Kick-off: vertical electric steam autoclave on wheels

Small hospitals, clinics and teaching laboratories without piped steam need to sterilise instruments, dressings, glassware and solutions. They want a top-loading unit that one person can fill, start and leave. We plan 1,500 a year at a works cost of no more than 900 euros each.

**Work**
- Chamber of at least 65 litres below the lid. It takes 14 kg of load, with flat packs 300 mm across. Nobody lifts more than 12 kg at a time.
- Sterilising from 105 to 134 °C, for up to 45 minutes counted from the set pressure. Air has to be driven out first.
- With 14 kg of solutions, hot from cold within 70 minutes.
- Supply is 220 V single phase on a 32 A circuit, of which we may draw 25 A.

**Pressure and safety**
- Steam at 134 °C is 2.03 bar. Allow 2.2 bar as working pressure.
- Every vessel passes a cold water test at 1.3 times that, without leak or lasting bend. In use, pressure relieves itself below the test value.
- Running low on water must stop the heating and call the user.
- The cabinet's side walls stay below 60 °C.

**Handling**
- Opened and shut by hand, in gloves, without tools. The lid takes no more than 80 N and stays open by itself.
- With the lid shut: no more than 650 × 650 mm on the floor and 1,100 mm high. Loading edge at 950 mm or lower.
- No more than 90 kg empty, and one person can push it over a level floor.

**Connections**
- Water drains by its own weight into the customer's 13 mm hose. Air and condensate leave through an 8 mm hose.

The rooms are indoors and damp. The unit is wiped with disinfectant, and the chamber is descaled regularly. Processes and suppliers are open.

**Design reasoning**

**What the steam and the load ask for**

At 2.2 bar, steam pushes on the lid out to its seal. With the seal at 213 mm radius that is π × 213² × 0.22 = 31 kN. This thrust governs the lid, its fastenings and the rim of the vessel.

Heat comes next. Ten litres of water, about 46 kg of hot steel and 14 kg of solutions, all raised by 114 °C, need about 14 MJ. At 4.5 kW that takes 52 minutes before losses. At 3 kW it takes 78, which is too long, and 6 kW would draw 27 A. So the heater is 4.5 kW and draws 20.5 A.

**A chamber 400 wide and 600 deep**

A 350 mm bore would make a slimmer machine. With a 25 mm gap round the basket, and 6 mm a side for its wall and rim, only 288 mm is left for a 300 mm pack. A 400 mm bore leaves 338 mm.

The floor stands 249 mm up, so that water falls to a tap at 163 mm. The loading edge would allow a depth of 700 mm. I stop at 600, which holds about 73 litres below the edge.

One deep basket with all 14 kg in it would weigh well over 12 kg. Two baskets, each 350 across and 235 high, weigh 3 kg empty and 10 kg with half the load in each. The feet of the upper one nest in the rim of the lower.

**Holding down 31 kN by hand**

A single screw in a crossbar would be quick. Over a span of 476 mm the bar sees 31.4 kN × 476 / 4 = 3.7 kN m. At 130 MPa it must be about 40 × 66 mm, which adds 10 kg to a 12 kg lid and takes the lift to about 108 N. A bayonet ring needs two large rings with machined, interlocking teeth, which the cost aim does not favour.

I choose eight M12 swing bolts on a 476 mm circle, with looped nuts to turn by hand. Each carries 3.9 kN of steam thrust and an estimated 0.8 kN of gasket force. That is 4.7 kN / 84.3 mm² = 56 MPa in the thread, and 30 MPa of shear in the 10 mm pivot pin. Six bolts would also hold, but the lid's rim would sag about (8/6)⁴ = 3 times as much between them, and the gasket has to bridge that.

Each bolt swings up into a slotted lug. A shallow seat keeps the nut from sliding outward. The silicone gasket sits in a dovetail groove, and its narrow bead is pressed 1.5 mm onto the vessel's land.

**A lid that leans back**

The hinge sits over a rear corner, where the square cabinet has room for it. The lid's 122 N acts 254 mm from the pin and the grip is about 520 mm away, so the lift is about 60 N. At 110° the tails of its arms meet a stop pin, with the weight past centre. The pin runs in upright slots, so that the bolts and not the hinge settle the lid on its gasket.

Bare, the dome and the nuts' loops would meet a passer-by's hand at up to 134 °C. So 10 mm of silicone sponge is glued over the dome, with 36 mm holes that leave the valves free to blow. With 0.08 W/m K in the sponge and 10 W/m² K to air at 20 °C, its face should settle near 71 °C. It weighs 0.4 kg and takes 2 N of the lift. The loops are wound 2 mm thick with silicone tape. With 0.25 W/m K in the tape and the same air, that takes only about 10 °C off the metal beneath, so beside the nut a sleeve can still reach about 124 °C. It slows the heat into a hand that brushes it, but isn't safe to hold bare-handed. For what stays bare, a hot-surface sign is stuck to the deck's front left corner.

**Vessel, legs and a cabinet that carries nothing hot**

Hanging the vessel from the deck would put its weight on 1 mm walls and its heat into the sheet. Instead four legs of 40 × 4 mm carry it down to a 3 mm base. The deck's hole is 438 mm. The lagged vessel, 435 mm, drops through it, and the 446 mm vessel ring covers the edge with a sponge strip between.

Everything welded is 304 stainless steel, because of the descaling and the disinfectant. In the 2.5 mm shell, hoop stress is 0.22 × 200 / 2.5 = 18 MPa away from the ports. The shell bends more where it meets the ring, so I do not thin it. The bottom is 4 mm with a flat centre 136 mm across, where the washers of heater and float switch seat.

Glass wool 15 mm thick, an air space and louvres high in both sides keep the walls cooler.

**Air out, pressure limited, water watched**

A thermostatic trap just above the water lets air out and shuts when steam reaches it. A copper tube leads from it to the 8 mm hose tail.

Two spring valves sit on the lid. The spring presses with 14.2 N on a bead 8.4 mm across, so steam lifts it at 14.2 / 55.4 mm² = 0.256 MPa. A small lever holds either valve open for venting.

A programmed controller would do the timing, but a pressure switch and an electronic timer do it with bought units. The timer starts when the set pressure is first reached. Two contactors in series feed the heater, so if the regulating one welds shut, the other still opens at the end of the time or on an alarm. Until then the valves limit the pressure. Low water, or 250 °C at the heater's sheath, drops both and sounds an alarm.

**Making 1,500 a year**

- Cabinet, deck, base and chassis are punched or laser cut, then folded. They need no press tools of their own. They ask for bend radii of one thickness, notched corners on the trays, and louvres clear of the bends.
- The shell is rolled with one seam. Dome and bottom are pressed, with holes pierced afterwards.
- Both rings are rolled from bar, welded and turned all over.
- Forks, lugs and nuts, 12,000 of each, are investment cast with rounded corners. The bolts are forged.
- The 18,000 basket tabs justify a progressive die.
- Valve bodies, caps and spindles are turned brass. The tap body is cast brass.

Bought: heater, float switch, trap, gauge, pressure switch, timer, breaker, contactors, cut-out, drain hose and castors.

**Putting it together**

Base, cabinet, deck and chassis are welded together, and castors, handle and tap are fitted. The vessel is welded separately, with every seam open to inspection, and gets its bolts, heater, float switch and lagging. It is lowered through the deck and bolted down. Hose, trap and wiring are connected through the open back. Control box, back panel, stand, baskets and lid follow. Each unit then has its water test, with plugs in place of the lid's valves, which would lift at 2.56 bar, and with the exhaust stopped. The lid's cover is glued on after that, with the bolts swung out, so that the seams under it are open to view in the water test. The shell's seams are lagged and boxed in by then, so the vessel also needs a water test of its own before lagging, under a test lid. An earthing test and one hot cycle follow.

**Check against the brief**

- Chamber: met, about 73 litres against 65. Load: 7 kg a basket is within the 80 N that each is meant for, to be tested. Packs: to be tested; there are 338 mm inside the rim, but only 291 between the two ledges for the basket's handle, so a 300 mm pack has to be tilted past them. At 30°, one 50 mm thick spans 300 × cos 30° + 50 × sin 30° = 285 mm, and below the ledges it lies flat. Lift: met, 10 kg with the load shared evenly, 11 kg with a basket's full 80 N; the limit is 12 kg.
- Temperature: the switch's range of 0.2 to 2.2 bar covers it, but 105 °C lies at its very end, so that is to be tested. Time: met, the timer runs to 60 minutes and 45 are asked. Leaving it to run: the trap vents and the timer ends the heating, to be tested in a full cycle. Air removal: to be tested.
- Heat-up: 52 minutes before losses, to be tested. Current: met, 20.5 A of the 25 A allowed.
- Water test at 2.86 bar: to be tested. The place to watch is the lid's edge, where the thrust steps 35 mm outward from dome to bolts.
- Relief: lifting starts at 2.56 bar cold, below the test value. Pressure at full steam flow is to be tested.
- Low-water stop and alarm: provided, to be tested. Wall temperature: to be tested. Touching the lid's cover and the nuts' sleeves when hot: to be tested, though at about 124 °C the sleeves already call for the guard named below.
- Hand closing: an estimated 3.5 N m a nut, to be tested. Lid: 60 N as drawn, and it stays open; the lift is to be tested against 80 N with a damper fitted.
- Size shut: met, 578 × 553 × 957 mm, or 965 high with a vent lever up, within 650 × 650 × 1,100 mm. Loading edge: met, 849 mm, where 950 is allowed.
- Mass: met, 79 kg, with 90 kg as the most. Pushing: an estimated 30 to 60 N, to be tested.
- Hoses: met, a 13 mm spout below the chamber floor and an 8 mm tail.
- Damp, disinfectant and descaling: not shown. The castors are zinc-plated and the valves, tap and heater glands are brass, so the permitted agents have to be named and tried on them, on the plastic fascia and on the 304 steel, and a unit has to be tried in damp air.
- Cost: not costed. Folded sheet, plain bolts and bought controls serve it, but suppliers' prices and work times have to be added up against the 900 euros before release.

Trade-offs I accept: eight nuts take longer than one lever. Swung out, the bolts overhang the cabinet.

One thing I don't accept, and no unit is released until it is changed: safe lowering of the lid is missed. The lid has no counterweight or damper and must be lowered by its grip; if it slips, 12 kg comes down on a hand at the rim. It needs a damper that brakes its fall, chosen so that the lift stays within 80 N. Its force, its two anchorages and its path past the swing bolts have still to be worked out, and it must leave the hinge pin free in its slots. The model doesn't have it.

Valves, lugs, bolts, forks, hinge, the nuts' bodies and the rims of lid and vessel stay bare and reach up to 134 °C, and the nuts' sleeves are nearly as hot at their lower ends, so gloves are needed. A passer-by wears none and has only the sign as a warning. That stays open too: a guard round the rim and the nuts, not in the model yet, has to be designed before release and must leave the bolts free to swing.

design.py (build123d, millimetres) builds the pieces and their assembly, and ends with product, the parts list, where each made piece names the folder of its shop programs. Its other words: bodies: what moves as one, the first standing still; joins: how the copies of a body hold; joints: a tree, each at 0 in the pose drawn; stops: copies that meet at the end of a range; followers: pushed along until they touch; springs: their two ends; cables: drawn only; order: each copy with the way it comes from, and how far; show: about six seconds of the product at work; carries: the load of its use; yearly: how many are made in a year; spec: the ratings, loads, sizes and flows of such a product. Part 1 of 3:

FILE: design.py
"""Vertical electric steam autoclave, 75 litres, with eight swing bolts, on castors."""

from math import asin, atan2, cos, degrees, radians, sin, sqrt, tan

from build123d import *


UP, DOWN = (Align.CENTER, Align.CENTER, Align.MIN), (Align.CENTER, Align.CENTER, Align.MAX)
G14, G14_PITCH, G12, G12_PITCH = 13.16, 1.337, 20.96, 1.814  # pipe threads G1/4 and G1/2 (ISO 228)

# Cabinet
CAB, CAB_T, CAB_Z, LAP = 500, 1, 55, 22
DECK_T, DECK_H, DECK_Z = 1.2, 21, 813
EDGE_BREAK = 0.3  # on the sheets' cut edges that a hand meets
SIGN, SIGN_T, SIGN_AT = 50, 0.3, (-205, -222)  # the hot-surface sign on the deck, by the middle of its lower side
HALF, CAB_H, DECK = CAB / 2, DECK_Z - 2 * DECK_T - CAB_Z, CAB + 2 * DECK_T
SPONGE_W, SPONGE_T, SPONGE_SET = 6, 3, 2  # the strip that keeps spills out of the cabinet and the control box
BASE_Z, BASE_T, BASE_H, BASE_NOTCH = 100, 3, 45, 25
BASE_TOP = BASE_Z + BASE_T
LOUVRE_L, LOUVRE_W, LOUVRE_H, LOUVRE_PITCH, LOUVRE_COUNT, LOUVRE_Y, LOUVRE_Z = 65, 8, 4, 12.5, 9, 150, 698
HANDLE_D, HANDLE_Y, HANDLE_Z, HANDLE_OUT, HANDLE_R, HANDLE_TAP = 12, 220, 718, 56, 18, 15
BACKING_W, BACKING_H, BACKING_T, LOCK_T = 44, 120, 3, 1.6  # plates behind the handle's ends, and lock washers
HANDLE_PATH = [(0, -HANDLE_Y, 0), (HANDLE_OUT, -HANDLE_Y, 0), (HANDLE_OUT, HANDLE_Y, 0), (0, HANDLE_Y, 0)]
SERVICE_Y, SERVICE_Z, TAP_HOLE, GLAND_HOLE = 148, 163, 22, 20.2  # tap in front, gland behind
PLATE_W, PLATE_H, PLATE_T, PLATE_X, PLATE_Z, RIVET_HOLE = 97, 58, 0.8, -68, 701, 2.1
PLATE_RIVETS = [(x * (PLATE_W / 2 - 4.5), y * (PLATE_H / 2 - 4.5)) for x in (-1, 1) for y in (-1, 1)]
BACK_H, BACK_X, BACK_SCREWS = DECK_Z - DECK_H - 1 - CAB_Z, HALF - 12, (30, 370, 710)
PILOT_29, PILOT_42, CLEAR_29, CLEAR_42, CLEAR_M6 = 2.2, 3.3, 3.4, 5, 6.6
CASTOR_AT, CASTOR_TURNS = 178, (-48, 110, 120, 200)
CASTORS = [(x * CASTOR_AT, y * CASTOR_AT) for x, y in ((1, -1), (1, 1), (-1, 1), (-1, -1))]
WHEEL_D, WHEEL_W, WHEEL_TRAIL, CASTOR_HEAD, CASTOR_GAP = 75, 25, 30, 44, 29

# Control box: x across, y up and z out of its face
BOX_W, BOX_H, BOX_D, BOX_X, BOX_Z = 120, 586, 25, 165, 474
BOX_SCREWS, BOX_SCREW_D = (-273, 0, 273), 13
CHASSIS_W, CHASSIS_H, CHASSIS_D, CHASSIS_BACK, CHASSIS_T = BOX_W - 2 * CAB_T - 0.6, BOX_H - 2 * CAB_T - 0.6, 67, 70, 1.2
WINDOW_W, WINDOW_H = CHASSIS_W + 0.4, CHASSIS_H + 0.4
FASCIA_W, FASCIA_H, FASCIA_T = 112, 576, 0.8
GAUGE_Y, PRESSURE_Y, TIMER_Y, BREAKER_Y = 237, 165, 96, -179
GAUGE_D, BEZEL_D, BEZEL_H, BUSH_D = 62, 68, 9, 10
GAUGE_SEAT, GAUGE_BACK, CLAMP_Z, CLAMP_T, CLAMP_STUDS = FASCIA_T + 0.8, -24, -27, 1.5, (-20, 20)  # a U-clamp draws the bezel onto its gasket
UNIT_BACK, PEG_X, PEG_D, BLADE_R, BLADE_L = -28, 13, 3, 20, 9  # a peg keeps each control in line with its scale
TIMER_BLADES, PRESSURE_BLADES = dict(done=0, start=90, running=180, neutral=225, supply=270), dict(low=0, common=180, high=270)
TIMER_TURN, PRESSURE_TURN = (-135, 135), (-110, 160)  # degrees clockwise from upright
PANEL_HOLES = [(GAUGE_Y, GAUGE_D + 0.6), (PRESSURE_Y, BUSH_D + 0.4), (TIMER_Y, BUSH_D + 0.4)]
TICKS = [(TIMER_Y, TIMER_TURN[0] + 9 * k, 18, 23 if k % 5 == 0 else 21) for k in range(31)] + [(PRESSURE_Y, PRESSURE_TURN[1] * k / 4, 18, 25) for k in range(5)]
SHAFT_D, SHAFT_FLAT, SHAFT_END = 6, 4.6, 20
KNOB_Z, KNOB_D, KNOB_H, KNOB_WALL, KNOB_HUB, KNOB_SEAT, KNOB_CAP, INLAY_T = 1.5, 31, 22, 2, 7, 5, 24, 1.5
GRUB_Z, GRUB_Y = 14.5, SHAFT_FLAT - SHAFT_D / 2 + 6  # an M3 x 6 set screw on the flat, from below
MODULE, MODULE_H, NOSE_H, BREAKER_D, TOGGLE_Y, TOGGLE_SWING = 17.8, 85, 45, 73.5, -9, 70  # DIN 43880 modules
DRUM_R, JOURNAL_D, DOG_R, DOG_ARC, CAM_W = 6, 2, 5.5, 30, 4  # the toggle's drums have an axle and a stop dog between them, and a greased cam each
CAM_HEEL, CAM_CREST, CAM_TOE, FLANK_R, CREST_R = (DRUM_R, -37), (11, 19), (8.5, 42), 15, 1  # corners by radius, and angle from the lever's line
PLUNGER_D, PLUNGER_L, PLUNGER_Z, PLUNGER_LIFT = 5, 18, -6.2, 5  # each pole's contact plunger
CLICK_WIRE, CLICK_COILS, CLICK_RATE, CLICK_FREE, CLICK_L = 0.6, 9, 1.7, 19, 15  # the spring behind it
BREAKER_WINDOW = (2 * MODULE + 1, NOSE_H + 1)
RAIL_L, RAIL_SCREW, RELAY_Y, TERMINAL_AT, GROMMET_D, GROMMET_Z = 104, 45, -60, (195, 92), 20, 24
FEED_Y, BUZZER_AT, BUZZER_D, BUZZER_L = (GAUGE_Y + PRESSURE_Y) / 2, (25, 30), 22, 40
EARTH_AT = (125, 120)

# Vessel
BORE_R, DEPTH, SHELL_H = 200, 600, 500
SHELL_T, HEAD_T, DOME_T = 2.5, 4, 5  # walls of shell, bottom and lid
RING_R, RING_H, RING_Z, LAND_R, LAND_H = 223, 30, DECK_Z + SPONGE_SET, 219, 4
SHELL_R, SHELL_Z, FLOOR_Z = BORE_R + SHELL_T, RING_Z - SHELL_H, RING_Z + RING_H + LAND_H - DEPTH
BOTTOM = dict(r=SHELL_R, flat=68, knuckle=38, angle=26, height=SHELL_Z - FLOOR_Z + HEAD_T)
RING = [(BORE_R, 0), (RING_R, 0), (RING_R, RING_H - 1), (RING_R - 1, RING_H), (LAND_R, RING_H), (LAND_R, RING_H + LAND_H - 1),
        (LAND_R - 1, RING_H + LAND_H), (BORE_R + 0.5, RING_H + LAND_H), (BORE_R, RING_H + LAND_H - 0.5)]
DECK_HOLE = 2 * RING_R - 8  # the lagged vessel passes through it, and no hot metal touches the deck
LEG_W, LEG_T, LEG_TOP, LEG_FOOT, LEG_BOLT, LEG_ANGLES = 40, 4, 345, 38, 25, (0, 90, 180, 270)
FOOT_R, WELD_NUT_H, WELD_NUT_HOLE = SHELL_R + LEG_T - LEG_BOLT, 5, 8  # the feet point inward; the hole takes the pilot of a DIN 929 M6 nut
SHELF_Z, BRACKET_W, BRACKET_T, BRACKET_L, BRACKET_H, BRACKET_ANGLES = 345, 35, 3, 46, 28, (105, 225, 345)
BOSS_D, BOSS_L, BOSS_HOLE, PORT_DRILL = 22, 14, 22.4, 11.8  # flush with the bore, so that no basket catches
AIR_PORT, GAUGE_PORT, SEAM_ANGLE = (65, 375), (65, 760), 160  # angle and height
PIPE_R, BRANCH_L, SOCKET_L, TUBE_D, TUBE_R = 238, 26, 10, 6, 18  # the fittings on the ports
VENT_X, VENT_Y, VENT_Z, VENT_HOLE = PIPE_R * cos(radians(AIR_PORT[0])), PIPE_R * sin(radians(AIR_PORT[0])), 280, 14.5  # the exhaust, in the left side
VENT_PATH = [(VENT_X, VENT_Y, AIR_PORT[1] - BRANCH_L + SOCKET_L), (VENT_X, VENT_Y, VENT_Z), (BRANCH_L - SOCKET_L - HALF, VENT_Y, VENT_Z)]
HEATER_TURN, HEATER_D, HEATER_R, HEATER_BEND, HEATER_LEG, HEATER_H, HEATER_GAP = 15, 10, 110, 22, 48, 35, 31.5
GLAND_END, SHEATH_END, STUD_END, HEATER_NUT_H, FLOAT_NUT_H, TAG_T = -22, -25, -43, 7, 5, 1
FLOAT_X, FLOAT_D, FLOAT_H, FLOAT_Z, FLOAT_RISE, FLOAT_TAIL = -55, 38, 26, 30, 8, 18  # it changes over with 10 mm of water over the heater
SPIGOT_D, OUTLET_L, OUTLET_THREAD, DRAIN_BORE = 18, 28, 12, 10  # the drain lies level with the floor
BOTTOM_HOLES = [(0, 0, SPIGOT_D + 0.4), (FLOAT_X, 0, 10.5), (0, HEATER_LEG, 14.5), (0, -HEATER_LEG, 14.5)]
WASHER_D, WASHER_HOLE, WASHER_T = 24, 14.2, 3
HOSE_D, HOSE_R, HOSE_NUT, HOSE_FALL = 14, 30, 10, 12
WOOL_T, WOOL_Z, WOOL_H, BAND_HEIGHTS = 15, LEG_TOP, DECK_Z - 5 - LEG_TOP, (430, 720)

# Closure
BOLTS, BOLT_R, BOLT_D, BOLT_PITCH, BOLT_L, BOLT_PLAIN, EYE_D, EYE_W, PIN_D = 8, 238, 12, 1.75, 78, 26, 20, 13, 10
BOLT_ANGLES = [(k + 0.5) * 360 / BOLTS for k in range(BOLTS)]
NUT_ANGLES = (8, 75, 27, 56, 96, 78, 88, 27)
PIN_Z, BOLT_SWING, NUT_FREE = RING_Z + RING_H / 2, 108.3, 5 * 360
PEEN_D, PEEN_H = 13, 2.2
FORK_W, FORK_SLOT, REACH, LUG_W, LUG_SLOT, LUG_FLARE, SEAT_D, SEAT_H, CAST_R = 46, 15, 15, 44, 13, 5, 23, 1.5, 1.5
NUT_D, NUT_H, LOOP_D, LOOP_H, LOOP_R, LOOP_SLOPE = 22, 28, 7.5, 61, 13, 42
SLEEVE_T, SLEEVE_Z, SLEEVE_GRIP = 2, 31.5, 0.1  # tape round the loop, wound on under tension
LID_GAP, LID_H, GROOVE_IN, GROOVE_OUT, GROOVE_H, DOVETAIL, SQUEEZE = 3, 22, 208, 218, 8, 0.7, 1.5
LID_Z = RING_Z + RING_H + LAND_H + LID_GAP
LID_RING = [(BORE_R, 0), (GROOVE_IN, 0), (GROOVE_IN - DOVETAIL, GROOVE_H), (GROOVE_OUT + DOVETAIL, GROOVE_H), (GROOVE_OUT, 0), (RING_R - 1, 0), (RING_R, 1),
            (RING_R, LID_H - 1), (RING_R - 1, LID_H), (BORE_R, LID_H)]
# The gasket's forked root fills 79% of the groove, its narrow bead seats at 0.8 kN a bolt, and its lip lies 2.5 inside the land's edge
GASKET_R, GASKET_W, GASKET_FOOT, LIP_R = (GROOVE_IN + GROOVE_OUT) / 2, GROOVE_OUT - GROOVE_IN + 0.8, -LID_GAP - SQUEEZE, BORE_R + 3
GASKET = [*[(GASKET_R + r, z) for r, z in ((GASKET_W / 2, GROOVE_H), (2.5, GROOVE_H), (1.7, 3.5), (-1.7, 3.5), (-2.5, GROOVE_H), (-GASKET_W / 2, GROOVE_H), (-GASKET_W / 2, -0.5))],
          (LIP_R, 0.5 - LID_GAP), (LIP_R, -LID_GAP - 1),
          *[(GASKET_R + r, z) for r, z in ((-5, 0.3 - LID_GAP), (-3, 0.3 - LID_GAP), (-1, GASKET_FOOT), (1, GASKET_FOOT), (3, 0.3 - LID_GAP), (GASKET_W / 2, 0.5 - LID_GAP))]]
DOME = dict(r=BORE_R + DOME_T, flat=0, knuckle=17, angle=14.5, height=43)
DOME_TOP, VALVE_X = LID_Z + LID_H + DOME["height"], 110
VALVE_BOSS_Z, DOME_HOLES = DOME_TOP - 5, [(x, 0, BOSS_HOLE) for x in (-VALVE_X, VALVE_X)]
COVER_T, COVER_GLUE, COVER_HOLES = 10, 0.3, [(x, 0, 36) for x in (-VALVE_X, VALVE_X)]  # sponge over the dome, on a film of silicone adhesive
COVER = {**DOME, "r": DOME["r"] + COVER_T, "knuckle": DOME["knuckle"] + COVER_T, "height": DOME["height"] + COVER_T}
HINGE_ANGLE, HINGE_R, HINGE_Z, LID_OPEN, HINGE_T, ARM_Y, HINGE_PIN = 135, 254, LID_Z + LID_H / 2, 110, 10, 30, 12
PIN_RISE, PIN_SINK = SQUEEZE + 0.5, 1.5  # slots let the lid ride on its gasket and be drawn down evenly
CHEEK_Y, TAIL_L, TAIL_W, ARM_HOLE, STOP_L = ARM_Y + HINGE_T + 0.3, 34, 12, HINGE_PIN + 0.1, 100
STOP_AT = Vector(TAIL_L - 6, -(TAIL_W + PIN_D) / 2).rotate(Axis.Z, -LID_OPEN)
CLIP_Y, CLIP_D, CLIP_W = CHEEK_Y + HINGE_T + 0.8, 9, 1.15  # groove for DIN 6799 size 9
GRIP_ANGLE, GRIP_R, GRIP_START, GRIP_L, GRIP_END_D, GRIP_THREAD, STUD_D, STUD_PITCH, STUD_R = -55, 262, 19, 91, 27, 24, 12, 1.75, 18
STUD_PATH = [(RING_R, 0, 0), (GRIP_R, 0, 0), (GRIP_R, GRIP_START + GRIP_THREAD, 0)]

# Lid valves
VALVE_AF, VALVE_D, VALVE_H, VALVE_STEM, VALVE_BORE, VALVE_ROOM, VALVE_SEAT, VALVE_PORT_Z, VALVE_PORT = 22, 21, 30, 13, 6, 15, 6, 16, 4
CAP_THREAD, CAP_IN, CAP_H, STEM_D, VALVE_LIFT = 16, 7, 3, 5, 3
KEY_R, KEY_D, KEY_H = 8.5, 2.5, 1.8  # holes in the cap for a pin spanner
SEAL_D, SEAL_MOUTH, SEAL_T, SEAL_IN, BEAD_D, DISC_D, DISC_H, DISC_GAP = 10.2, 9.4, 2.2, 1.5, 8.4, 12, 3.5, 0.4
SHIM_T = 0.5
SPRING_D, SPRING_WIRE, SPRING_COILS, SPRING_FREE, SPRING_L = 10, 0.9, 6, 23.8, VALVE_H - CAP_IN - VALVE_SEAT - DISC_GAP - DISC_H - SHIM_T
LEVER_T, LEVER_W, LEVER_CAM, LEVER_TAIL, LEVER_LOW, LEVER_HIGH, LEVER_R, LEVER_HOLE = 1, 7.6, 5.5, 11, 3.5, 5, 1, 2.4
LEVER_Z = VALVE_H + CAP_H + LEVER_LOW + 0.6

# Drain tap: x out of the wall
TAP_X, TAP_TAIL, TAP_NECK, TAP_BOSS, TAP_TOP, TAP_BORE, TAP_SEAT, TAP_ROOM = 27, 20, 17, 19, 20, 7, 5, 13
SPOUT_D, SPOUT_L, SPOUT_DEPTH, SPOUT_ANGLE, SPOUT_FROM = 13, 24, 32, 55, (TAP_X + 11, 0, TAP_SEAT)  # its bore enters the wall above the seat
FLANGE_D, FLANGE_T, FLANGE_HOLE, COLLAR_D = 44, 3, 21.5, 24
BONNET_THREAD, BONNET_IN, BONNET_AF, BONNET_TOP, SPINDLE_THREAD, SPINDLE_TOP, TAP_LIFT, ORING_Z = 14, 6, 17, 36, 9, 42, 3, 29
BONNET_Z, BONNET_SEAT = TAP_TOP - BONNET_IN, TAP_TOP + 1.5
TAP_HANDLE_Z, TAP_HANDLE_H, TAP_HANDLE_D, TAP_HANDLE_TAPER, FLUTE_R, FLUTE_DEPTH, BUTTON_D, BUTTON_T = 18, 31, 30, 4, 12, 1.7, 14, 3
SQUARE, SQUARE_Z, HUB_TOP, SCREW_TAP, SCREW_DRILL = 5, BONNET_TOP + 1, SPINDLE_TOP + 0.5, 6, 8  # the handle is screwed onto a square
HOSE_PATH = [(0, 0, FLOOR_Z - OUTLET_L), (0, 0, SERVICE_Z + HOSE_FALL), (HALF - TAP_TAIL - 50, -SERVICE_Y, SERVICE_Z), (HALF - TAP_TAIL, -SERVICE_Y, SERVICE_Z)]

# Stand and baskets
STAND_D, STAND_T, SIEVE_HOLE, SIEVE_PITCH = 370, 2, 10, 30
SIEVE = [(SIEVE_PITCH * ring * cos(radians(60 * k / ring)), SIEVE_PITCH * ring * sin(radians(60 * k / ring))) for ring in range(1, 6) for k in range(6 * ring)]
BASKET_R, BASKET_H, BASKET_T, RIM_D, SLOT_W, SLOT_L, SLOT_COUNT, SLOT_ROWS = 175, 235, 1, 5, 5, 50, 36, (33, 93, 153)
TAB_W, TAB_L, TAB_H, TAB_T, TAB_LAND, TAB_CORNER, TAB_PILOT = 28, 28, 22, 1.5, 5, 4, 4
FOOT_ANGLES, REST_ANGLES, NEST_PLAY = (45, 135, 225, 315), (65, 245), 2.5
BAIL_D, BAIL_R, BAIL_BEND, BAIL_ANGLE, BAIL_HOOK, BAIL_END, BAIL_HOLE = 4, 168, 6, 78, 90, 8, 4.6
BAIL_Z = BASKET_H - TAB_H - 8  # it lies inside, under the next basket's feet, with 34 between its crown and the wall
BASKET_HEIGHTS = [SHELF_Z + STAND_T + TAB_H + k * BASKET_H for k in range(2)]


def polar(r, angle):
    return Vector(r * cos(radians(angle)), r * sin(radians(angle)))


def turned(profile):
    """A body of revolution about z from its (r, z) outline."""
    with BuildPart() as body:
        with BuildSketch(Plane.XZ):
            Polygon(*profile, align=None)
        revolve(axis=Axis.Z)
    return body.part


def rod(d, low, high):
    return Solid.make_cylinder(d / 2, high - low, Plane.XY.offset(low))


def hexagon(af, low, high):
    with BuildPart() as bar:
        with BuildSketch(Plane.XY.offset(low)):
            RegularPolygon(af / 2, 6, major_radius=False)
        extrude(amount=high - low)
    return bar.part


def swept(path, d, wall=0):
    """Rod or tube along a wire."""
    with BuildPart() as body:
        with BuildSketch(Plane(path @ 0, z_dir=path % 0)):
            Circle(d / 2)
            if wall:
                Circle(d / 2 - wall, mode=Mode.SUBTRACT)
        sweep(path=path)
    return body.part


def bent(corners, radius, d, wall=0):
    with BuildLine() as line:
        FilletPolyline(*corners, radius=radius)
    return swept(line.wire(), d, wall)


def folded(middle, t, length, plane=Plane.XY, both=False):
    """Sheet along a middle line, with an inside radius of one thickness at each bend."""
    with BuildPart() as sheet:
        with BuildSketch(plane):
            with BuildLine():
                FilletPolyline(*middle, radius=1.5 * t)
            trace(line_width=t)
        extrude(amount=length / 2 if both else length, dir=plane.z_dir, both=both)
    return sheet.part


def tray(w, d, h, t, notch=None):
    """Its face lies on z = 0 and its four walls hang down; the corners are notched."""
    with BuildPart() as sheet:
        for plane, across, along in ((Plane.XZ, w, d), (Plane.YZ, d, w)):
            side = (across - t) / 2
            add(folded([(-side, -h), (-side, -t / 2), (side, -t / 2), (side, -h)], t, along - 2 * (notch or 2 * t), plane, both=True))
    return sheet.part


def dish(r, flat, knuckle, angle, height, inset=0):
    """The solid inside a dished head that stands on its crown; inset gives a parallel face."""
    crown = knuckle + (r - flat - knuckle) / sin(radians(angle))
    with BuildPart() as body:
        with BuildSketch(Plane.XZ):
            with BuildLine():
                if flat:
                    Line((0, inset), (flat, inset))
                first = JernArc((flat, inset), (1, 0), crown - inset, angle)
                second = JernArc(first @ 1, first % 1, knuckle - inset, 90 - angle)
                Polyline(second @ 1, (r - inset, height), (0, height), (0, inset))
            make_face()
        revolve(axis=Axis.Z)
    return body.part


def louvre(outside):
    """A hood on z = 0 that opens toward -y; on the outside its lip is broken."""
    with BuildPart() as hood:
        with BuildSketch(Plane.YZ):
            Polygon((-LOUVRE_W / 2, 0), (LOUVRE_W / 2, 0), (-LOUVRE_W / 2, LOUVRE_H), align=None)
        extrude(amount=LOUVRE_L / 2, both=True)
        with BuildSketch(Plane.XZ):
            Trapezoid(LOUVRE_L, LOUVRE_H, 45, align=(Align.CENTER, Align.MIN))
        extrude(amount=LOUVRE_W, both=True, mode=Mode.INTERSECT)
        if outside:
            chamfer(hood.faces().sort_by(Axis.Y)[0].edges().sort_by(Axis.Z)[1:], EDGE_BREAK)
    return hood.part


def louvred(sheet, face):
    """The sheet with two columns of louvres on its outer face."""
    with BuildPart() as panel:
        add(sheet)
        for depth, mode in ((0, Mode.ADD), (CAB_T, Mode.SUBTRACT)):
            with Locations(face * Pos(0, LOUVRE_Z - CAB_Z, -depth)), GridLocations(2 * LOUVRE_Y, LOUVRE_PITCH, 2, LOUVRE_COUNT):
                add(louvre(outside=mode == Mode.ADD), mode=mode)
    return panel.part


FRONT_FACE, RIGHT_FACE, BACK_FACE, LEFT_FACE = (Rot(Z=a) * Plane.XZ.offset(HALF).location for a in (0, 90, 180, 270))
MID = HALF - CAB_T / 2
FRONT_LINE = [(CAB_T - MID, LAP - HALF), (CAB_T - MID, -MID), (MID, -MID), (MID, MID), (HALF - LAP, MID)]
SIDE_LINE = [(LAP - HALF, MID), (-MID, MID), (-MID, 3 * CAB_T - HALF)]
FRONT_HOLES = [(PLATE_X + x, PLATE_Z - CAB_Z + y, RIVET_HOLE) for x, y in PLATE_RIVETS]
RIGHT_HOLES = [(-SERVICE_Y, SERVICE_Z - CAB_Z, TAP_HOLE), (SERVICE_Y, SERVICE_Z - CAB_Z, GLAND_HOLE), *[(y, HANDLE_Z - CAB_Z, CLEAR_M6) for y in (-HANDLE_Y, HANDLE_Y)]]
LEFT_HOLES = [(-VENT_Y, VENT_Z - CAB_Z, VENT_HOLE)]
BASE_HOLES = [*[(x, y, 12.5) for x, y in CASTORS], *[(*tuple(polar(FOOT_R, a))[:2], CLEAR_M6) for a in LEG_ANGLES],
              *[(TERMINAL_AT[0], TERMINAL_AT[1] + y, 4.5) for y in (-RAIL_SCREW, RAIL_SCREW)]]
BOX_HOLES = [*[(0, y, d) for y, d in PANEL_HOLES], *[(PEG_X, y, PEG_D + 0.2) for y in (PRESSURE_Y, TIMER_Y)]]
CHASSIS_HOLES = [*[(x, -y, PILOT_42) for x in (-RAIL_SCREW, RAIL_SCREW) for y in (BREAKER_Y, RELAY_Y)], (0, -FEED_Y, GROMMET_D), (BUZZER_AT[0], -BUZZER_AT[1], BUZZER_D + 0.4)]


def box_screws(w, h, z):
    """The eight screws round the control box, pointing out of its walls."""
    return [*[Pos(s * w / 2, y, z) * Rot(Y=90 * s) for s in (1, -1) for y in BOX_SCREWS], *[Pos(0, s * h / 2, z) * Rot(X=-90 * s) for s in (1, -1)]]


def pierced(sheet, holes, face=Location(), depth=12):
    """The sheet with round holes (x, y, d) in one face."""
    with BuildPart() as plate:
        add(sheet)
        add([face * Pos(x, y) * rod(d, -depth / 2, depth / 2) for x, y, d in holes], mode=Mode.SUBTRACT)
    return plate.part


def deburred(sheet):
    """The folded sheet with its lower edges broken, inside and outside."""
    with BuildPart() as panel:
        add(sheet)
        chamfer(panel.edges().group_by(Axis.Z)[0], EDGE_BREAK)
    return panel.part


# Cabinet

def make_cabinet_front():
    """Front and right side in one, with a lap at each end."""
    with BuildPart() as cabinet:
        sheet = louvred(deburred(folded(FRONT_LINE, CAB_T, CAB_H)), RIGHT_FACE)
        sheet = pierced(pierced(sheet, FRONT_HOLES, FRONT_FACE), RIGHT_HOLES, RIGHT_FACE)
        add(pierced(sheet, [(-BACK_X, z, PILOT_42) for z in BACK_SCREWS], BACK_FACE))
        with Locations(FRONT_FACE * Pos(BOX_X, BOX_Z - CAB_Z)):
            Box(WINDOW_W, WINDOW_H, 4 * CAB_T, mode=Mode.SUBTRACT)
    return cabinet.part


def make_cabinet_side():  # a separate sheet, since the brake can't fold so deep a U
    with BuildPart() as side:
        add(folded(SIDE_LINE, CAB_T, CAB_H))
        chamfer(side.edges().group_by(Axis.Z)[0] + side.edges().filter_by(Axis.Z).group_by(Axis.Y)[0], EDGE_BREAK)
    sheet = pierced(louvred(side.part, LEFT_FACE), LEFT_HOLES, LEFT_FACE)
    return pierced(sheet, [(BACK_X, z, PILOT_42) for z in BACK_SCREWS], BACK_FACE)


def make_back_panel():
    with BuildPart() as panel:
        Box(CAB - 4 * CAB_T, BACK_H, CAB_T, align=(Align.CENTER, Align.MIN, Align.MIN))
        chamfer(panel.edges().filter_by(Plane.XY), EDGE_BREAK)
        with Locations(*[(x, z) for x in (-BACK_X, BACK_X) for z in BACK_SCREWS]):
            Hole(CLEAR_42 / 2)
    return panel.part


def make_deck():
    across = sqrt(2) * (DECK - 2 * DECK_T - EDGE_BREAK)  # a flat across each corner breaks both edges of its notch
    with BuildPart() as deck:
        add(deburred(tray(DECK, DECK, DECK_H, DECK_T)))
        Box(across, across, 3 * DECK_H, rotation=(0, 0, 45), mode=Mode.INTERSECT)
    return pierced(deck.part, [(0, 0, DECK_HOLE)])


def make_base():
    return pierced(deburred(tray(CAB - 2 * CAB_T, CAB - 2 * CAB_T, BASE_H, BASE_T, BASE_NOTCH)), BASE_HOLES)


def make_push_handle():
    with BuildPart() as handle:
        add(bent(HANDLE_PATH, HANDLE_R, HANDLE_D))
        with Locations(*[Pos(0, y) * Rot(Y=-90) for y in (-HANDLE_Y, HANDLE_Y)]):
            add(port_hole(6, 5, HANDLE_TAP, HANDLE_TAP + 3), mode=Mode.SUBTRACT)
    return handle.part


def make_handle_plate():
    with BuildPart() as plate:
        with BuildSketch():
            RectangleRounded(BACKING_H, BACKING_W, 5)
            Circle(CLEAR_M6 / 2, mode=Mode.SUBTRACT)
        extrude(amount=BACKING_T)
    return plate.part


def make_rating_plate():
    with BuildPart() as plate:
        with BuildSketch():
            RectangleRounded(PLATE_W, PLATE_H, 2)
            with Locations(*PLATE_RIVETS):
                Circle(RIVET_HOLE / 2, mode=Mode.SUBTRACT)
        extrude(amount=PLATE_T)
    return plate.part


# Control box

def make_control_box():
    with BuildPart() as box:
        add(pierced(tray(BOX_W, BOX_H, BOX_D, CAB_T), BOX_HOLES))
        with Locations((0, BREAKER_Y)):
            Box(*BREAKER_WINDOW, 4 * CAB_T, mode=Mode.SUBTRACT)
        with Locations(*box_screws(BOX_W, BOX_H, -BOX_SCREW_D)):
            Cylinder(CLEAR_29 / 2, 4 * CAB_T, mode=Mode.SUBTRACT)
    return box.part


def make_chassis():
    with BuildPart() as chassis:
        add(pierced(tray(CHASSIS_W, CHASSIS_H, CHASSIS_D, CHASSIS_T), CHASSIS_HOLES))
        with Locations(*box_screws(CHASSIS_W, CHASSIS_H, BOX_SCREW_D - CHASSIS_BACK)):
            Cylinder(PILOT_29 / 2, 4 * CAB_T, mode=Mode.SUBTRACT)
        with Locations(Pos(0, CHASSIS_H / 2, -GROMMET_Z) * Rot(X=90)):
            Cylinder(GROMMET_D / 2, 4 * CAB_T, mode=Mode.SUBTRACT)
    return chassis.part


def make_fascia():
    with BuildPart() as fascia:
        with BuildSketch():
            Rectangle(FASCIA_W, FASCIA_H)
            for y, d in PANEL_HOLES:
                with Locations((0, y)):
                    Circle(d / 2, mode=Mode.SUBTRACT)
            with Locations((0, BREAKER_Y)):
                Rectangle(*BREAKER_WINDOW, mode=Mode.SUBTRACT)
        extrude(amount=FASCIA_T)
        add([Pos(0, y, FASCIA_T) * Rot(Z=90 - a) * Pos(r0, -0.15, -0.3) * Solid.make_box(r1 - r0, 0.3, 0.3) for y, a, r0, r1 in TICKS], mode=Mode.SUBTRACT)
    return fascia.part


def flatted(low, high, grow=0, draft=0):
    """The 6 mm shaft with its flat."""
    with BuildPart() as shaft:
        with BuildSketch(Plane.XY.offset(low)):
            Circle((SHAFT_D + grow) / 2)
            split(bisect_by=Plane.XZ.offset(SHAFT_FLAT - SHAFT_D / 2 + grow / 2), keep=Keep.BOTTOM)
        extrude(amount=high - low, taper=draft)
    return shaft.part


def knob_hub():
    with BuildPart() as hub:
        add(turned([(0, KNOB_HUB), (4.7, KNOB_HUB), (4.9, SHAFT_END - KNOB_Z), (0, SHAFT_END - KNOB_Z)]))
        with BuildSketch(Plane.XY.offset(GRUB_Z - 3.5)):
            Rectangle(8.4, GRUB_Y, align=(Align.CENTER, Align.MAX))
        extrude(amount=SHAFT_END - KNOB_Z - GRUB_Z + 3.5, taper=-1)
        add([flatted(KNOB_HUB, SHAFT_END - KNOB_Z - KNOB_SEAT, 0.4, 1), flatted(KNOB_HUB, SHAFT_END - KNOB_Z, 0.15)], mode=Mode.SUBTRACT)
    return hub.part


GRUB = Pos(0, 0, GRUB_Z) * Rot(X=90)


def cross_drilled(moulding):
    with BuildPart() as knob:
        add(moulding)
        add([GRUB * rod(3, 0, GRUB_Y + 1), GRUB * rod(3.3, GRUB_Y + 1, KNOB_D)], mode=Mode.SUBTRACT)
    return knob.part


def make_pressure_knob():
    return cross_drilled(pressure_knob_moulding())


def make_timer_knob():
    return cross_drilled(timer_knob_moulding())


def index_line(top):
    """The line that a knob is read by."""
    return Pos(-0.4, KNOB_D / 4, top - 0.4) * Solid.make_box(0.8, KNOB_D / 4, 0.4)


def pressure_knob_moulding():
    r, roof = KNOB_D / 2, SHAFT_END - KNOB_Z
    with BuildPart() as knob:
        add(turned([(r - KNOB_WALL, 0), (r, 0), (r - 1.3, KNOB_H - 0.7), (r - 2, KNOB_H), (KNOB_CAP / 2 + 0.1, KNOB_H), (KNOB_CAP / 2 + 0.05, KNOB_H - INLAY_T),
                    (0, KNOB_H - INLAY_T), (0, roof), (r - KNOB_WALL - 1.1, roof)]))
        fillet(knob.edges().filter_by(GeomType.CIRCLE).group_by(Axis.Z)[1], KNOB_WALL / 2)  # inside, between skirt and roof
        add(index_line(KNOB_H), mode=Mode.SUBTRACT)
        add(knob_hub())
    return knob.part


def make_knob_cap():
    return rod(KNOB_CAP, 0, INLAY_T)


def timer_knob_body(inset):
    """A low round skirt with a bar to turn it by."""
    with BuildPart() as body:
        Cone(KNOB_D / 2 + 1 - inset, KNOB_D / 2 + 0.5 - inset, KNOB_HUB + KNOB_WALL - inset, align=UP)
        with BuildSketch(Plane.XY.offset(KNOB_HUB - 1)):
            RectangleRounded(12 - 2 * inset, KNOB_D - 2 - 2 * inset, 4.5 - inset)
        extrude(amount=SHAFT_END - KNOB_Z + KNOB_WALL - inset - KNOB_HUB + 1, taper=1.5)
    return body.part


def timer_knob_moulding():
    with BuildPart() as knob:
        add(timer_knob_body(0))
        fillet(knob.edges().group_by(Axis.Z)[-1], 1.5)
        add([timer_knob_body(KNOB_WALL), index_line(SHAFT_END - KNOB_Z + KNOB_WALL)], mode=Mode.SUBTRACT)
        add(knob_hub())
    return knob.part


def drilled(d, depth):
    """A hole down from z = 0, with the drill's point."""
    return turned([(0, 0), (d / 2, 0), (d / 2, -depth), (0, -depth - 0.3 * d)])


def port_hole(d, drill, tapped, depth):
    """A tapped hole down from z = 0, with the drill's point."""
    return turned([(0, 0), (d / 2, 0), (d / 2, -tapped), (drill / 2, -tapped), (drill / 2, -depth), (0, -depth - 0.3 * drill)])


# Vessel

def make_shell():
    with BuildPart() as shell:
        add(turned([(BORE_R, 0), (SHELL_R, 0), (SHELL_R, SHELL_H), (BORE_R, SHELL_H)]))
        with Locations(*[Rot(Z=a) * Pos(BORE_R, 0, z - SHELL_Z) * Rot(Y=90) for a, z in (AIR_PORT, GAUGE_PORT)]):
            Cylinder(BOSS_HOLE / 2, 4 * SHELL_T, mode=Mode.SUBTRACT)
    return shell.part


def head(sizes, t, holes):
    with BuildPart() as dished:
        add(dish(**sizes))
        add(dish(**sizes, inset=t), mode=Mode.SUBTRACT)
    return pierced(dished.part, holes, depth=sizes["height"])


def make_bottom():
    return head(BOTTOM, HEAD_T, BOTTOM_HOLES)


def make_vessel_ring():
    return turned(RING)


def make_leg():
    with BuildPart() as leg:
        add(folded([(LEG_T / 2, LEG_TOP - BASE_TOP), (LEG_T / 2, LEG_T / 2), (LEG_FOOT, LEG_T / 2)], LEG_T, LEG_W, Plane.XZ, both=True))
        with Locations((LEG_BOLT, 0)):
            Hole(WELD_NUT_HOLE / 2)
    return leg.part


def make_shelf_bracket():
    return folded([(-BRACKET_L, -BRACKET_T / 2), (-BRACKET_T / 2, -BRACKET_T / 2), (-BRACKET_T / 2, -BRACKET_H)], BRACKET_T, BRACKET_W, Plane.XZ, both=True)


BOSS = [(BOSS_D / 2 - 1, -BOSS_L), (BOSS_D / 2, 1 - BOSS_L), (BOSS_D / 2, 0), (G14 / 2, 0), (G14 / 2, -BOSS_L)]


def make_port_boss():
    return turned(BOSS)


OUTLET = [(G12 / 2 - 1.3, -OUTLET_L), (G12 / 2, 1.3 - OUTLET_L), (G12 / 2, -HEAD_T), (SPIGOT_D / 2, -HEAD_T), (SPIGOT_D / 2, 0)]


def make_drain_outlet():  # G1/2 tail; welded in from below
    return turned([(DRAIN_BORE / 2, -OUTLET_L), *OUTLET, (DRAIN_BORE / 2, 0)])


def make_vent_tube():
    return bent(VENT_PATH, TUBE_R, TUBE_D, 1)


# Closure

def ring_block(width, low, high):
    """A block at the bolt circle whose back fits the ring."""
    with BuildPart() as block:
        with Locations((REACH, 0, low)):
            Box(3 * REACH, width, high - low, align=(Align.MAX, Align.CENTER, Align.MIN))
        fillet(block.edges(), CAST_R)
        with Locations((-BOLT_R, 0)):
            add(rod(2 * RING_R, low, high), mode=Mode.SUBTRACT)
    return block.part


def fork_casting():
    with BuildPart() as fork:
        add(ring_block(FORK_W, -RING_H / 2, RING_H / 2))
        with BuildSketch():
            with Locations((-EYE_D / 2 - 1, 0)):
                RectangleRounded(3 * REACH, FORK_SLOT, CAST_R, align=(Align.MIN, Align.CENTER))
        extrude(amount=RING_H, both=True, mode=Mode.SUBTRACT)
    return fork.part


def make_fork():
    return pierced(fork_casting(), [(0, 0, PIN_D + 0.1)], Rot(X=90), 2 * FORK_W)


def make_pivot_pin():
    """Bright-drawn bar, peened over at both ends."""
    with BuildPart() as pin:
        with BuildSketch(Plane.XZ):
            with BuildLine():
                Polyline((0, FORK_W / 2 + PEEN_H), (0, 0), (PIN_D / 2, 0), (PIN_D / 2, FORK_W / 2), (PEEN_D / 2, FORK_W / 2))
                TangentArc((0, FORK_W / 2 + PEEN_H), (PEEN_D / 2, FORK_W / 2), tangent=(1, 0))
            make_face()
        revolve(axis=Axis.Z)
        mirror(about=Plane.XY)
    return pin.part


def make_lid_lug():
    with BuildPart() as lug:
        add(ring_block(LUG_W, 0, LID_H))
        with BuildSketch():
            SlotCenterPoint((REACH, 0), (0, 0), LUG_SLOT)
            with Locations((REACH - LUG_FLARE / 2, 0)):  # the flared mouth lets the bolt draw the lid to the middle
                Trapezoid(LUG_SLOT + 2 * LUG_FLARE * tan(radians(30)), LUG_FLARE, 60, rotation=90)
        extrude(amount=LID_H, mode=Mode.SUBTRACT)
        add(rod(SEAT_D, LID_H - SEAT_H, LID_H), mode=Mode.SUBTRACT)  # keeps the nut from sliding off
    return lug.part


def bolt_eye():
    with BuildPart() as eye:
        Sphere(EYE_D / 2)
        Box(EYE_D + 2, EYE_W, EYE_D + 2, mode=Mode.INTERSECT)
    return eye.part


def make_swing_bolt():
    with BuildPart() as bolt:
        add([bolt_eye(), rod(BOLT_D, 0, BOLT_L)])
        chamfer(bolt.edges().group_by(Axis.Z)[-1], 1.2)
    return pierced(bolt.part, [(0, 0, PIN_D + 0.2)], Rot(X=90), EYE_D)


def loop_x(z):
    """Where the loop's sloping side stands at a height."""
    return NUT_D / 2 + (z - NUT_H + 2) / tan(radians(LOOP_SLOPE))


def nut_casting(stock=0):
    side = [(NUT_D / 2, 3), (NUT_D / 2, NUT_H - 2), (loop_x(LOOP_H), LOOP_H)]
    with BuildPart() as nut:
        add(rod(NUT_D, -stock, NUT_H), rotation=(0, 0, 90))
        add(bent([(x, 0, z) for x, z in side] + [(-x, 0, z) for x, z in side[::-1]], LOOP_R, LOOP_D))
    return nut.part


def make_loop_nut():
    return pierced(nut_casting(), [(0, 0, BOLT_D)], depth=2 * NUT_H + 2)


def make_loop_sleeve():
    side = [(loop_x(z), z) for z in (SLEEVE_Z, LOOP_H)]
    return bent([(x, 0, z) for x, z in side] + [(-x, 0, z) for x, z in side[::-1]], LOOP_R, LOOP_D + 2 * SLEEVE_T, SLEEVE_T + SLEEVE_GRIP)


def make_lid_ring():
    return turned(LID_RING)


def make_lid_dome():
    return head(DOME, DOME_T, DOME_HOLES)


def make_lid_cover():  # its edge stands on the lid ring
    return head(COVER, COVER_T - COVER_GLUE, COVER_HOLES)


def make_lid_gasket():
    return turned(GASKET)


def cheek_outline():
    """About the hinge pin: x outward, y up."""
    back, low = sqrt(RING_R ** 2 - CHEEK_Y ** 2) - HINGE_R, RING_Z - HINGE_Z
    with BuildSketch() as cheek:
        Polygon((back, low), (15, low), (15, 18), (-15, 18), (-15, -4), (back, low + RING_H), align=None)
        fillet(cheek.vertices().group_by(Axis.Y)[-1], 14)
        with Locations((0, (PIN_RISE - PIN_SINK) / 2)):
            SlotCenterToCenter(PIN_RISE + PIN_SINK, HINGE_PIN + 0.3, rotation=90, mode=Mode.SUBTRACT)
        with Locations(STOP_AT):
            Circle(PIN_D / 2 + 0.1, mode=Mode.SUBTRACT)
    return cheek.face()


def arm_outline():
    back = sqrt(RING_R ** 2 - ARM_Y ** 2) - HINGE_R
    with BuildSketch() as arm:
        Polygon((back, -LID_H / 2), (8, -LID_H / 2), (16, -TAIL_W / 2), (TAIL_L, -TAIL_W / 2), (TAIL_L, TAIL_W / 2), (10, LID_H / 2), (back, LID_H / 2), align=None)
        fillet(arm.vertices().filter_by_position(Axis.X, 0, TAIL_L), 3)
    return arm.face()


def make_hinge_cheek():
    return extrude(cheek_outline(), HINGE_T, dir=(0, 0, 1))


def make_hinge_arm():  # the pair is drilled in line after welding
    return pierced(extrude(arm_outline(), HINGE_T, dir=(0, 0, 1)), [(0, 0, ARM_HOLE)], depth=3 * HINGE_T)


HINGE_PIN_END = CLIP_Y + 5


def make_hinge_pin():
    r = HINGE_PIN / 2
    half = [(r, CLIP_Y), (CLIP_D / 2, CLIP_Y), (CLIP_D / 2, CLIP_Y + CLIP_W), (r, CLIP_Y + CLIP_W), (r, HINGE_PIN_END - 0.5), (r - 0.5, HINGE_PIN_END), (0, HINGE_PIN_END)]
    return turned([(x, -z) for x, z in half[::-1]] + half)


def make_grip_stud():
    return bent(STUD_PATH, STUD_R, STUD_D)


GRIP_WIDEST = GRIP_L - 8


def make_grip():
    with BuildPart() as grip:
        with BuildSketch(Plane.XZ):
            with BuildLine():
                Polyline((0, GRIP_L - 14), (3.6, GRIP_L - 14), (4.2, GRIP_THREAD), (STUD_D / 2, GRIP_THREAD), (STUD_D / 2, 0), (9.5, 0))
                Spline((9.5, 0), (10.3, 24), (12.6, 56), (GRIP_END_D / 2, GRIP_WIDEST), tangents=((0.02, 1), (0.02, 1)))
                RadiusArc((GRIP_END_D / 2, GRIP_WIDEST), (6, GRIP_L), -8.5)
                Polyline((6, GRIP_L), (0, GRIP_L), (0, GRIP_L - 14))
            make_face()
        revolve(axis=Axis.Z)
    return grip.part


# Lid valves

VALVE_TAIL = [(G14 / 2 - 1, -VALVE_STEM), (G14 / 2, 1 - VALVE_STEM), (G14 / 2, -2.5), (G14 / 2 - 1, -2.5), (G14 / 2 - 1, 0)]
VALVE_HEX, VALVE_TAPPED = 4, CAP_IN + 2
VALVE_CAP = [(CAP_THREAD / 2 - 0.7, -CAP_IN), (CAP_THREAD / 2, 0.7 - CAP_IN), (CAP_THREAD / 2, -1.5), (CAP_THREAD / 2 - 0.8, -1.5), (CAP_THREAD / 2 - 0.8, 0),
             (VALVE_D / 2 + 0.5, 0), (VALVE_D / 2 + 0.5, CAP_H - 0.5), (VALVE_D / 2, CAP_H)]
DISC_Z = VALVE_SEAT + DISC_GAP
VALVE_SPINDLE = [(DISC_D / 2, DISC_Z), (DISC_D / 2, DISC_Z + DISC_H), (3.4, DISC_Z + DISC_H), (3.4, VALVE_H - CAP_IN - VALVE_LIFT),
                 (STEM_D / 2, VALVE_H - CAP_IN - VALVE_LIFT), (STEM_D / 2, LEVER_Z + 2), (STEM_D / 2 - 0.5, LEVER_Z + 2.5)]


def make_valve_body():  # G1/4 tail
    with BuildPart() as body:
        add([turned([(0, -VALVE_STEM), *VALVE_TAIL, (0, 0)]), hexagon(VALVE_AF, 0, VALVE_HEX), rod(VALVE_D, VALVE_HEX, VALVE_H)])
        add([rod(VALVE_BORE, -VALVE_STEM, VALVE_H), rod(VALVE_ROOM, VALVE_SEAT, VALVE_H), rod(CAP_THREAD, VALVE_H - VALVE_TAPPED, VALVE_H)], mode=Mode.SUBTRACT)
        with Locations(*[Pos(0, 0, VALVE_PORT_Z) * Rot(Z=a) * Rot(Y=90) for a in (0, 90)]):
            Cylinder(VALVE_PORT / 2, 2 * VALVE_D, mode=Mode.SUBTRACT)
    return body.part


def make_valve_cap():
    with BuildPart() as cap:
        add(turned([(STEM_D / 2 + 0.1, -CAP_IN), *VALVE_CAP, (STEM_D / 2 + 0.1, CAP_H)]))
        add([Pos(0, y, CAP_H) * drilled(KEY_D, KEY_H) for y in (-KEY_R, KEY_R)], mode=Mode.SUBTRACT)
    return cap.part


def spindle(outline):
    """A turned spindle with a dovetail pocket for the seal in its disc."""
    low, high = outline[0][1], outline[-1][1]
    return turned([(0, low + SEAL_IN), (SEAL_D / 2, low + SEAL_IN), (SEAL_MOUTH / 2, low), *outline, (0, high)])


def make_valve_spindle():
    return pierced(spindle(VALVE_SPINDLE), [(0, 0, 2)], Pos(0, 0, LEVER_Z) * Rot(X=90))


def make_seal_disc():
    r, face = BEAD_D / 2, SEAL_T - SEAL_IN
    return turned([(0, face), (r - 0.5, face), (r - 0.2, 0), (r + 0.2, 0), (r + 0.5, face), (SEAL_D / 2, face), (SEAL_D / 2, SEAL_T), (0, SEAL_T)])


def make_valve_spring():
    return pierced(rod(SPRING_D, 0, SPRING_L), [(0, 0, SPRING_D - 2 * SPRING_WIRE)], depth=2 * SPRING_L)


def make_valve_lever():
    side, top = (LEVER_W - LEVER_T) / 2, LEVER_HIGH - LEVER_T / 2
    with BuildPart() as lever:
        add(folded([(-side, -LEVER_LOW), (-side, top), (side, top), (side, -LEVER_LOW)], LEVER_T, LEVER_CAM + LEVER_TAIL, Plane.YZ.offset(-LEVER_CAM)))
        fillet(lever.edges().filter_by(Axis.Y).group_by(Axis.Z)[0], LEVER_R)
    return pierced(lever.part, [(0, 0, LEVER_HOLE)], Rot(X=90))


# Drain tap

ALONG_X = Rot(Y=90)
SPOUT = Pos(*SPOUT_FROM) * Rot(Y=90 + SPOUT_ANGLE)
TAP_DISC_Z = TAP_SEAT + DISC_GAP
TAP_DISC_TOP = BONNET_Z - TAP_LIFT
BONNET_HEX, BONNET_TAPPED, BONNET_BORE = 5, 10, 7
BONNET_TAIL = [(BONNET_THREAD / 2 - 0.7, BONNET_Z), (BONNET_THREAD / 2, BONNET_Z + 0.7), (BONNET_THREAD / 2, TAP_TOP - 1.5), (BONNET_THREAD / 2 - 0.8, TAP_TOP - 1.5), (BONNET_THREAD / 2 - 0.8, TAP_TOP)]
STEM_R = BONNET_BORE / 2 - 0.05
TAP_SPINDLE = [(DISC_D / 2, TAP_DISC_Z), (DISC_D / 2, TAP_DISC_TOP), (3.7, TAP_DISC_TOP), (3.7, TAP_DISC_TOP + 2), (SPINDLE_THREAD / 2, TAP_DISC_TOP + 2), (SPINDLE_THREAD / 2, TAP_TOP),
               (STEM_R, TAP_TOP + 1), (STEM_R, ORING_Z - 1), (2.3, ORING_Z - 1), (2.3, ORING_Z + 1), (STEM_R, ORING_Z + 1), (STEM_R, SPINDLE_TOP - 0.5), (STEM_R - 0.5, SPINDLE_TOP)]
TAP_FLANGE = [(FLANGE_D / 2, 0), (FLANGE_D / 2, 1), (COLLAR_D / 2 + 2, FLANGE_T)]


def tap_casting(stock=0):
    with BuildPart() as body:
        add(ALONG_X * turned([(0, -TAP_TAIL - stock), (G12 / 2 - 1.3 + stock, -TAP_TAIL - stock), (G12 / 2 + stock, 1.3 - TAP_TAIL), (G12 / 2 + stock, FLANGE_T), (COLLAR_D / 2, FLANGE_T),
                              (COLLAR_D / 2, FLANGE_T + 2), (TAP_NECK / 2, FLANGE_T + 5), (TAP_NECK / 2, TAP_X), (0, TAP_X)]))
        with BuildPart() as boss:
            with Locations((TAP_X, 0)):
                add(rod(TAP_BOSS, -TAP_BOSS / 2, TAP_TOP + stock))
            fillet(boss.edges().sort_by(Axis.Z)[0], 8)
        add(SPOUT * rod(SPOUT_D, -12, SPOUT_L))
    return body.part


def make_tap_body():  # G1/2 tail
    with BuildPart() as body:
        add(tap_casting())
        with Locations((TAP_X, 0)):
            add([rod(BONNET_THREAD, BONNET_Z - 1.5, TAP_TOP), rod(TAP_ROOM, TAP_SEAT, TAP_TOP), rod(TAP_BORE, -2, TAP_TOP)], mode=Mode.SUBTRACT)
        for mouth, depth in ((Pos(-TAP_TAIL, 0) * Rot(Y=-90), TAP_TAIL + TAP_X - 0.3 * TAP_BORE), (SPOUT * Pos(0, 0, SPOUT_L), SPOUT_DEPTH)):
            add(mouth * drilled(TAP_BORE, depth), mode=Mode.SUBTRACT)
    return body.part


def make_tap_bonnet():
    with BuildPart() as bonnet:
        add([turned([(0, BONNET_Z), *BONNET_TAIL, (0, TAP_TOP)]), rod(BONNET_THREAD, TAP_TOP, BONNET_SEAT),
             hexagon(BONNET_AF, BONNET_SEAT, BONNET_SEAT + BONNET_HEX), rod(DISC_D, TAP_TOP, BONNET_TOP)])
        add([Pos(0, 0, BONNET_Z) * Rot(X=180) * port_hole(SPINDLE_THREAD, SPINDLE_THREAD - 1, BONNET_TAPPED, BONNET_TAPPED + 2), rod(BONNET_BORE, BONNET_Z, BONNET_TOP)], mode=Mode.SUBTRACT)
    return bonnet.part


def make_tap_spindle():
    with BuildPart() as stem:
        add(spindle(TAP_SPINDLE))
        with BuildSketch(Plane.XY.offset(SQUARE_Z)):
            Circle(DISC_D / 2)
            Rectangle(SQUARE, SQUARE, mode=Mode.SUBTRACT)
        extrude(amount=SPINDLE_TOP - SQUARE_Z, mode=Mode.SUBTRACT)
        add(Pos(0, 0, SPINDLE_TOP) * port_hole(3, 2.5, SCREW_TAP, SCREW_DRILL), mode=Mode.SUBTRACT)
    return stem.part

HANDLE_ROOM = [(0, 0), (11.3, 0), (9.7, 21), (9, 22), (8, 22), (4.8, SQUARE_Z - TAP_HANDLE_Z), (0, SQUARE_Z - TAP_HANDLE_Z)]


def make_tap_handle():
    hub, ledge = HUB_TOP - TAP_HANDLE_Z, TAP_HANDLE_H - BUTTON_T
    with BuildPart() as handle:
        Cone(TAP_HANDLE_D / 2, TAP_HANDLE_D / 2 - TAP_HANDLE_H * tan(radians(TAP_HANDLE_TAPER)), TAP_HANDLE_H, align=UP)
        fillet(handle.edges().sort_by(Axis.Z)[-1], 2)
        with PolarLocations(TAP_HANDLE_D / 2 + FLUTE_R - FLUTE_DEPTH, 6):
            Cylinder(FLUTE_R, 3 * TAP_HANDLE_H, rotation=(0, -TAP_HANDLE_TAPER, 0), mode=Mode.SUBTRACT)
        with BuildSketch():
            RectangleRounded(SQUARE + 0.3, SQUARE + 0.3, 0.5)
        extrude(amount=TAP_HANDLE_H, mode=Mode.SUBTRACT)
        with BuildSketch(Plane.XZ) as recess:
            Polygon((0, hub), (5.2, hub), (5.2, ledge), (BUTTON_D / 2, ledge), (BUTTON_D / 2, TAP_HANDLE_H), (0, TAP_HANDLE_H), align=None)
            fillet(recess.vertices().sort_by_distance((5.2, hub))[0], 0.5)
        revolve(axis=Axis.Z, mode=Mode.SUBTRACT)
        add(turned(HANDLE_ROOM), mode=Mode.SUBTRACT)
    return handle.part


def make_tap_button():
    """A soft plug over the handle's screw."""
    return rod(BUTTON_D + 0.6, 0, BUTTON_T)


def make_tap_flange():
    return turned([(FLANGE_HOLE / 2, 0), *TAP_FLANGE, (FLANGE_HOLE / 2, FLANGE_T)])


# Stand and baskets

def sieve(d, t):
    with BuildPart() as plate:
        with BuildSketch():
            Circle(d / 2)
            with Locations(*SIEVE):
                Circle(SIEVE_HOLE / 2, mode=Mode.SUBTRACT)
        extrude(amount=t)
    return plate.part


def make_stand():
    return sieve(STAND_D, STAND_T)


def make_basket_floor():
    return sieve(2 * (BASKET_R - BASKET_T), BASKET_T)


def make_basket_wall():
    with BuildPart() as slot:
        with BuildSketch(Plane.YZ):
            SlotOverall(SLOT_L, SLOT_W, rotation=90)
        extrude(amount=3 * BASKET_T, both=True)
    with BuildPart() as wall:
        add(turned([(BASKET_R - BASKET_T, 0), (BASKET_R, 0), (BASKET_R, BASKET_H), (BASKET_R - BASKET_T, BASKET_H)]))
        with Locations(*[(0, 0, z) for z in SLOT_ROWS]), PolarLocations(BASKET_R, SLOT_COUNT, 180 / SLOT_COUNT):
            add(slot.part, mode=Mode.SUBTRACT)
    return pierced(wall.part, [(0, 0, BAIL_HOLE)], Pos(0, 0, BAIL_Z) * Rot(X=90), 3 * BASKET_R)


RIM_R = BASKET_R - BASKET_T - RIM_D / 2
BAIL_PIVOT, BAIL_RISE = BASKET_R - BASKET_T - (BAIL_R + BAIL_BEND) * sin(radians(BAIL_ANGLE)), (BAIL_R + BAIL_BEND) * (1 - cos(radians(BAIL_ANGLE)))


def make_basket_rim():
    with BuildPart() as rim:
        Torus(RIM_R, RIM_D / 2)
    return rim.part
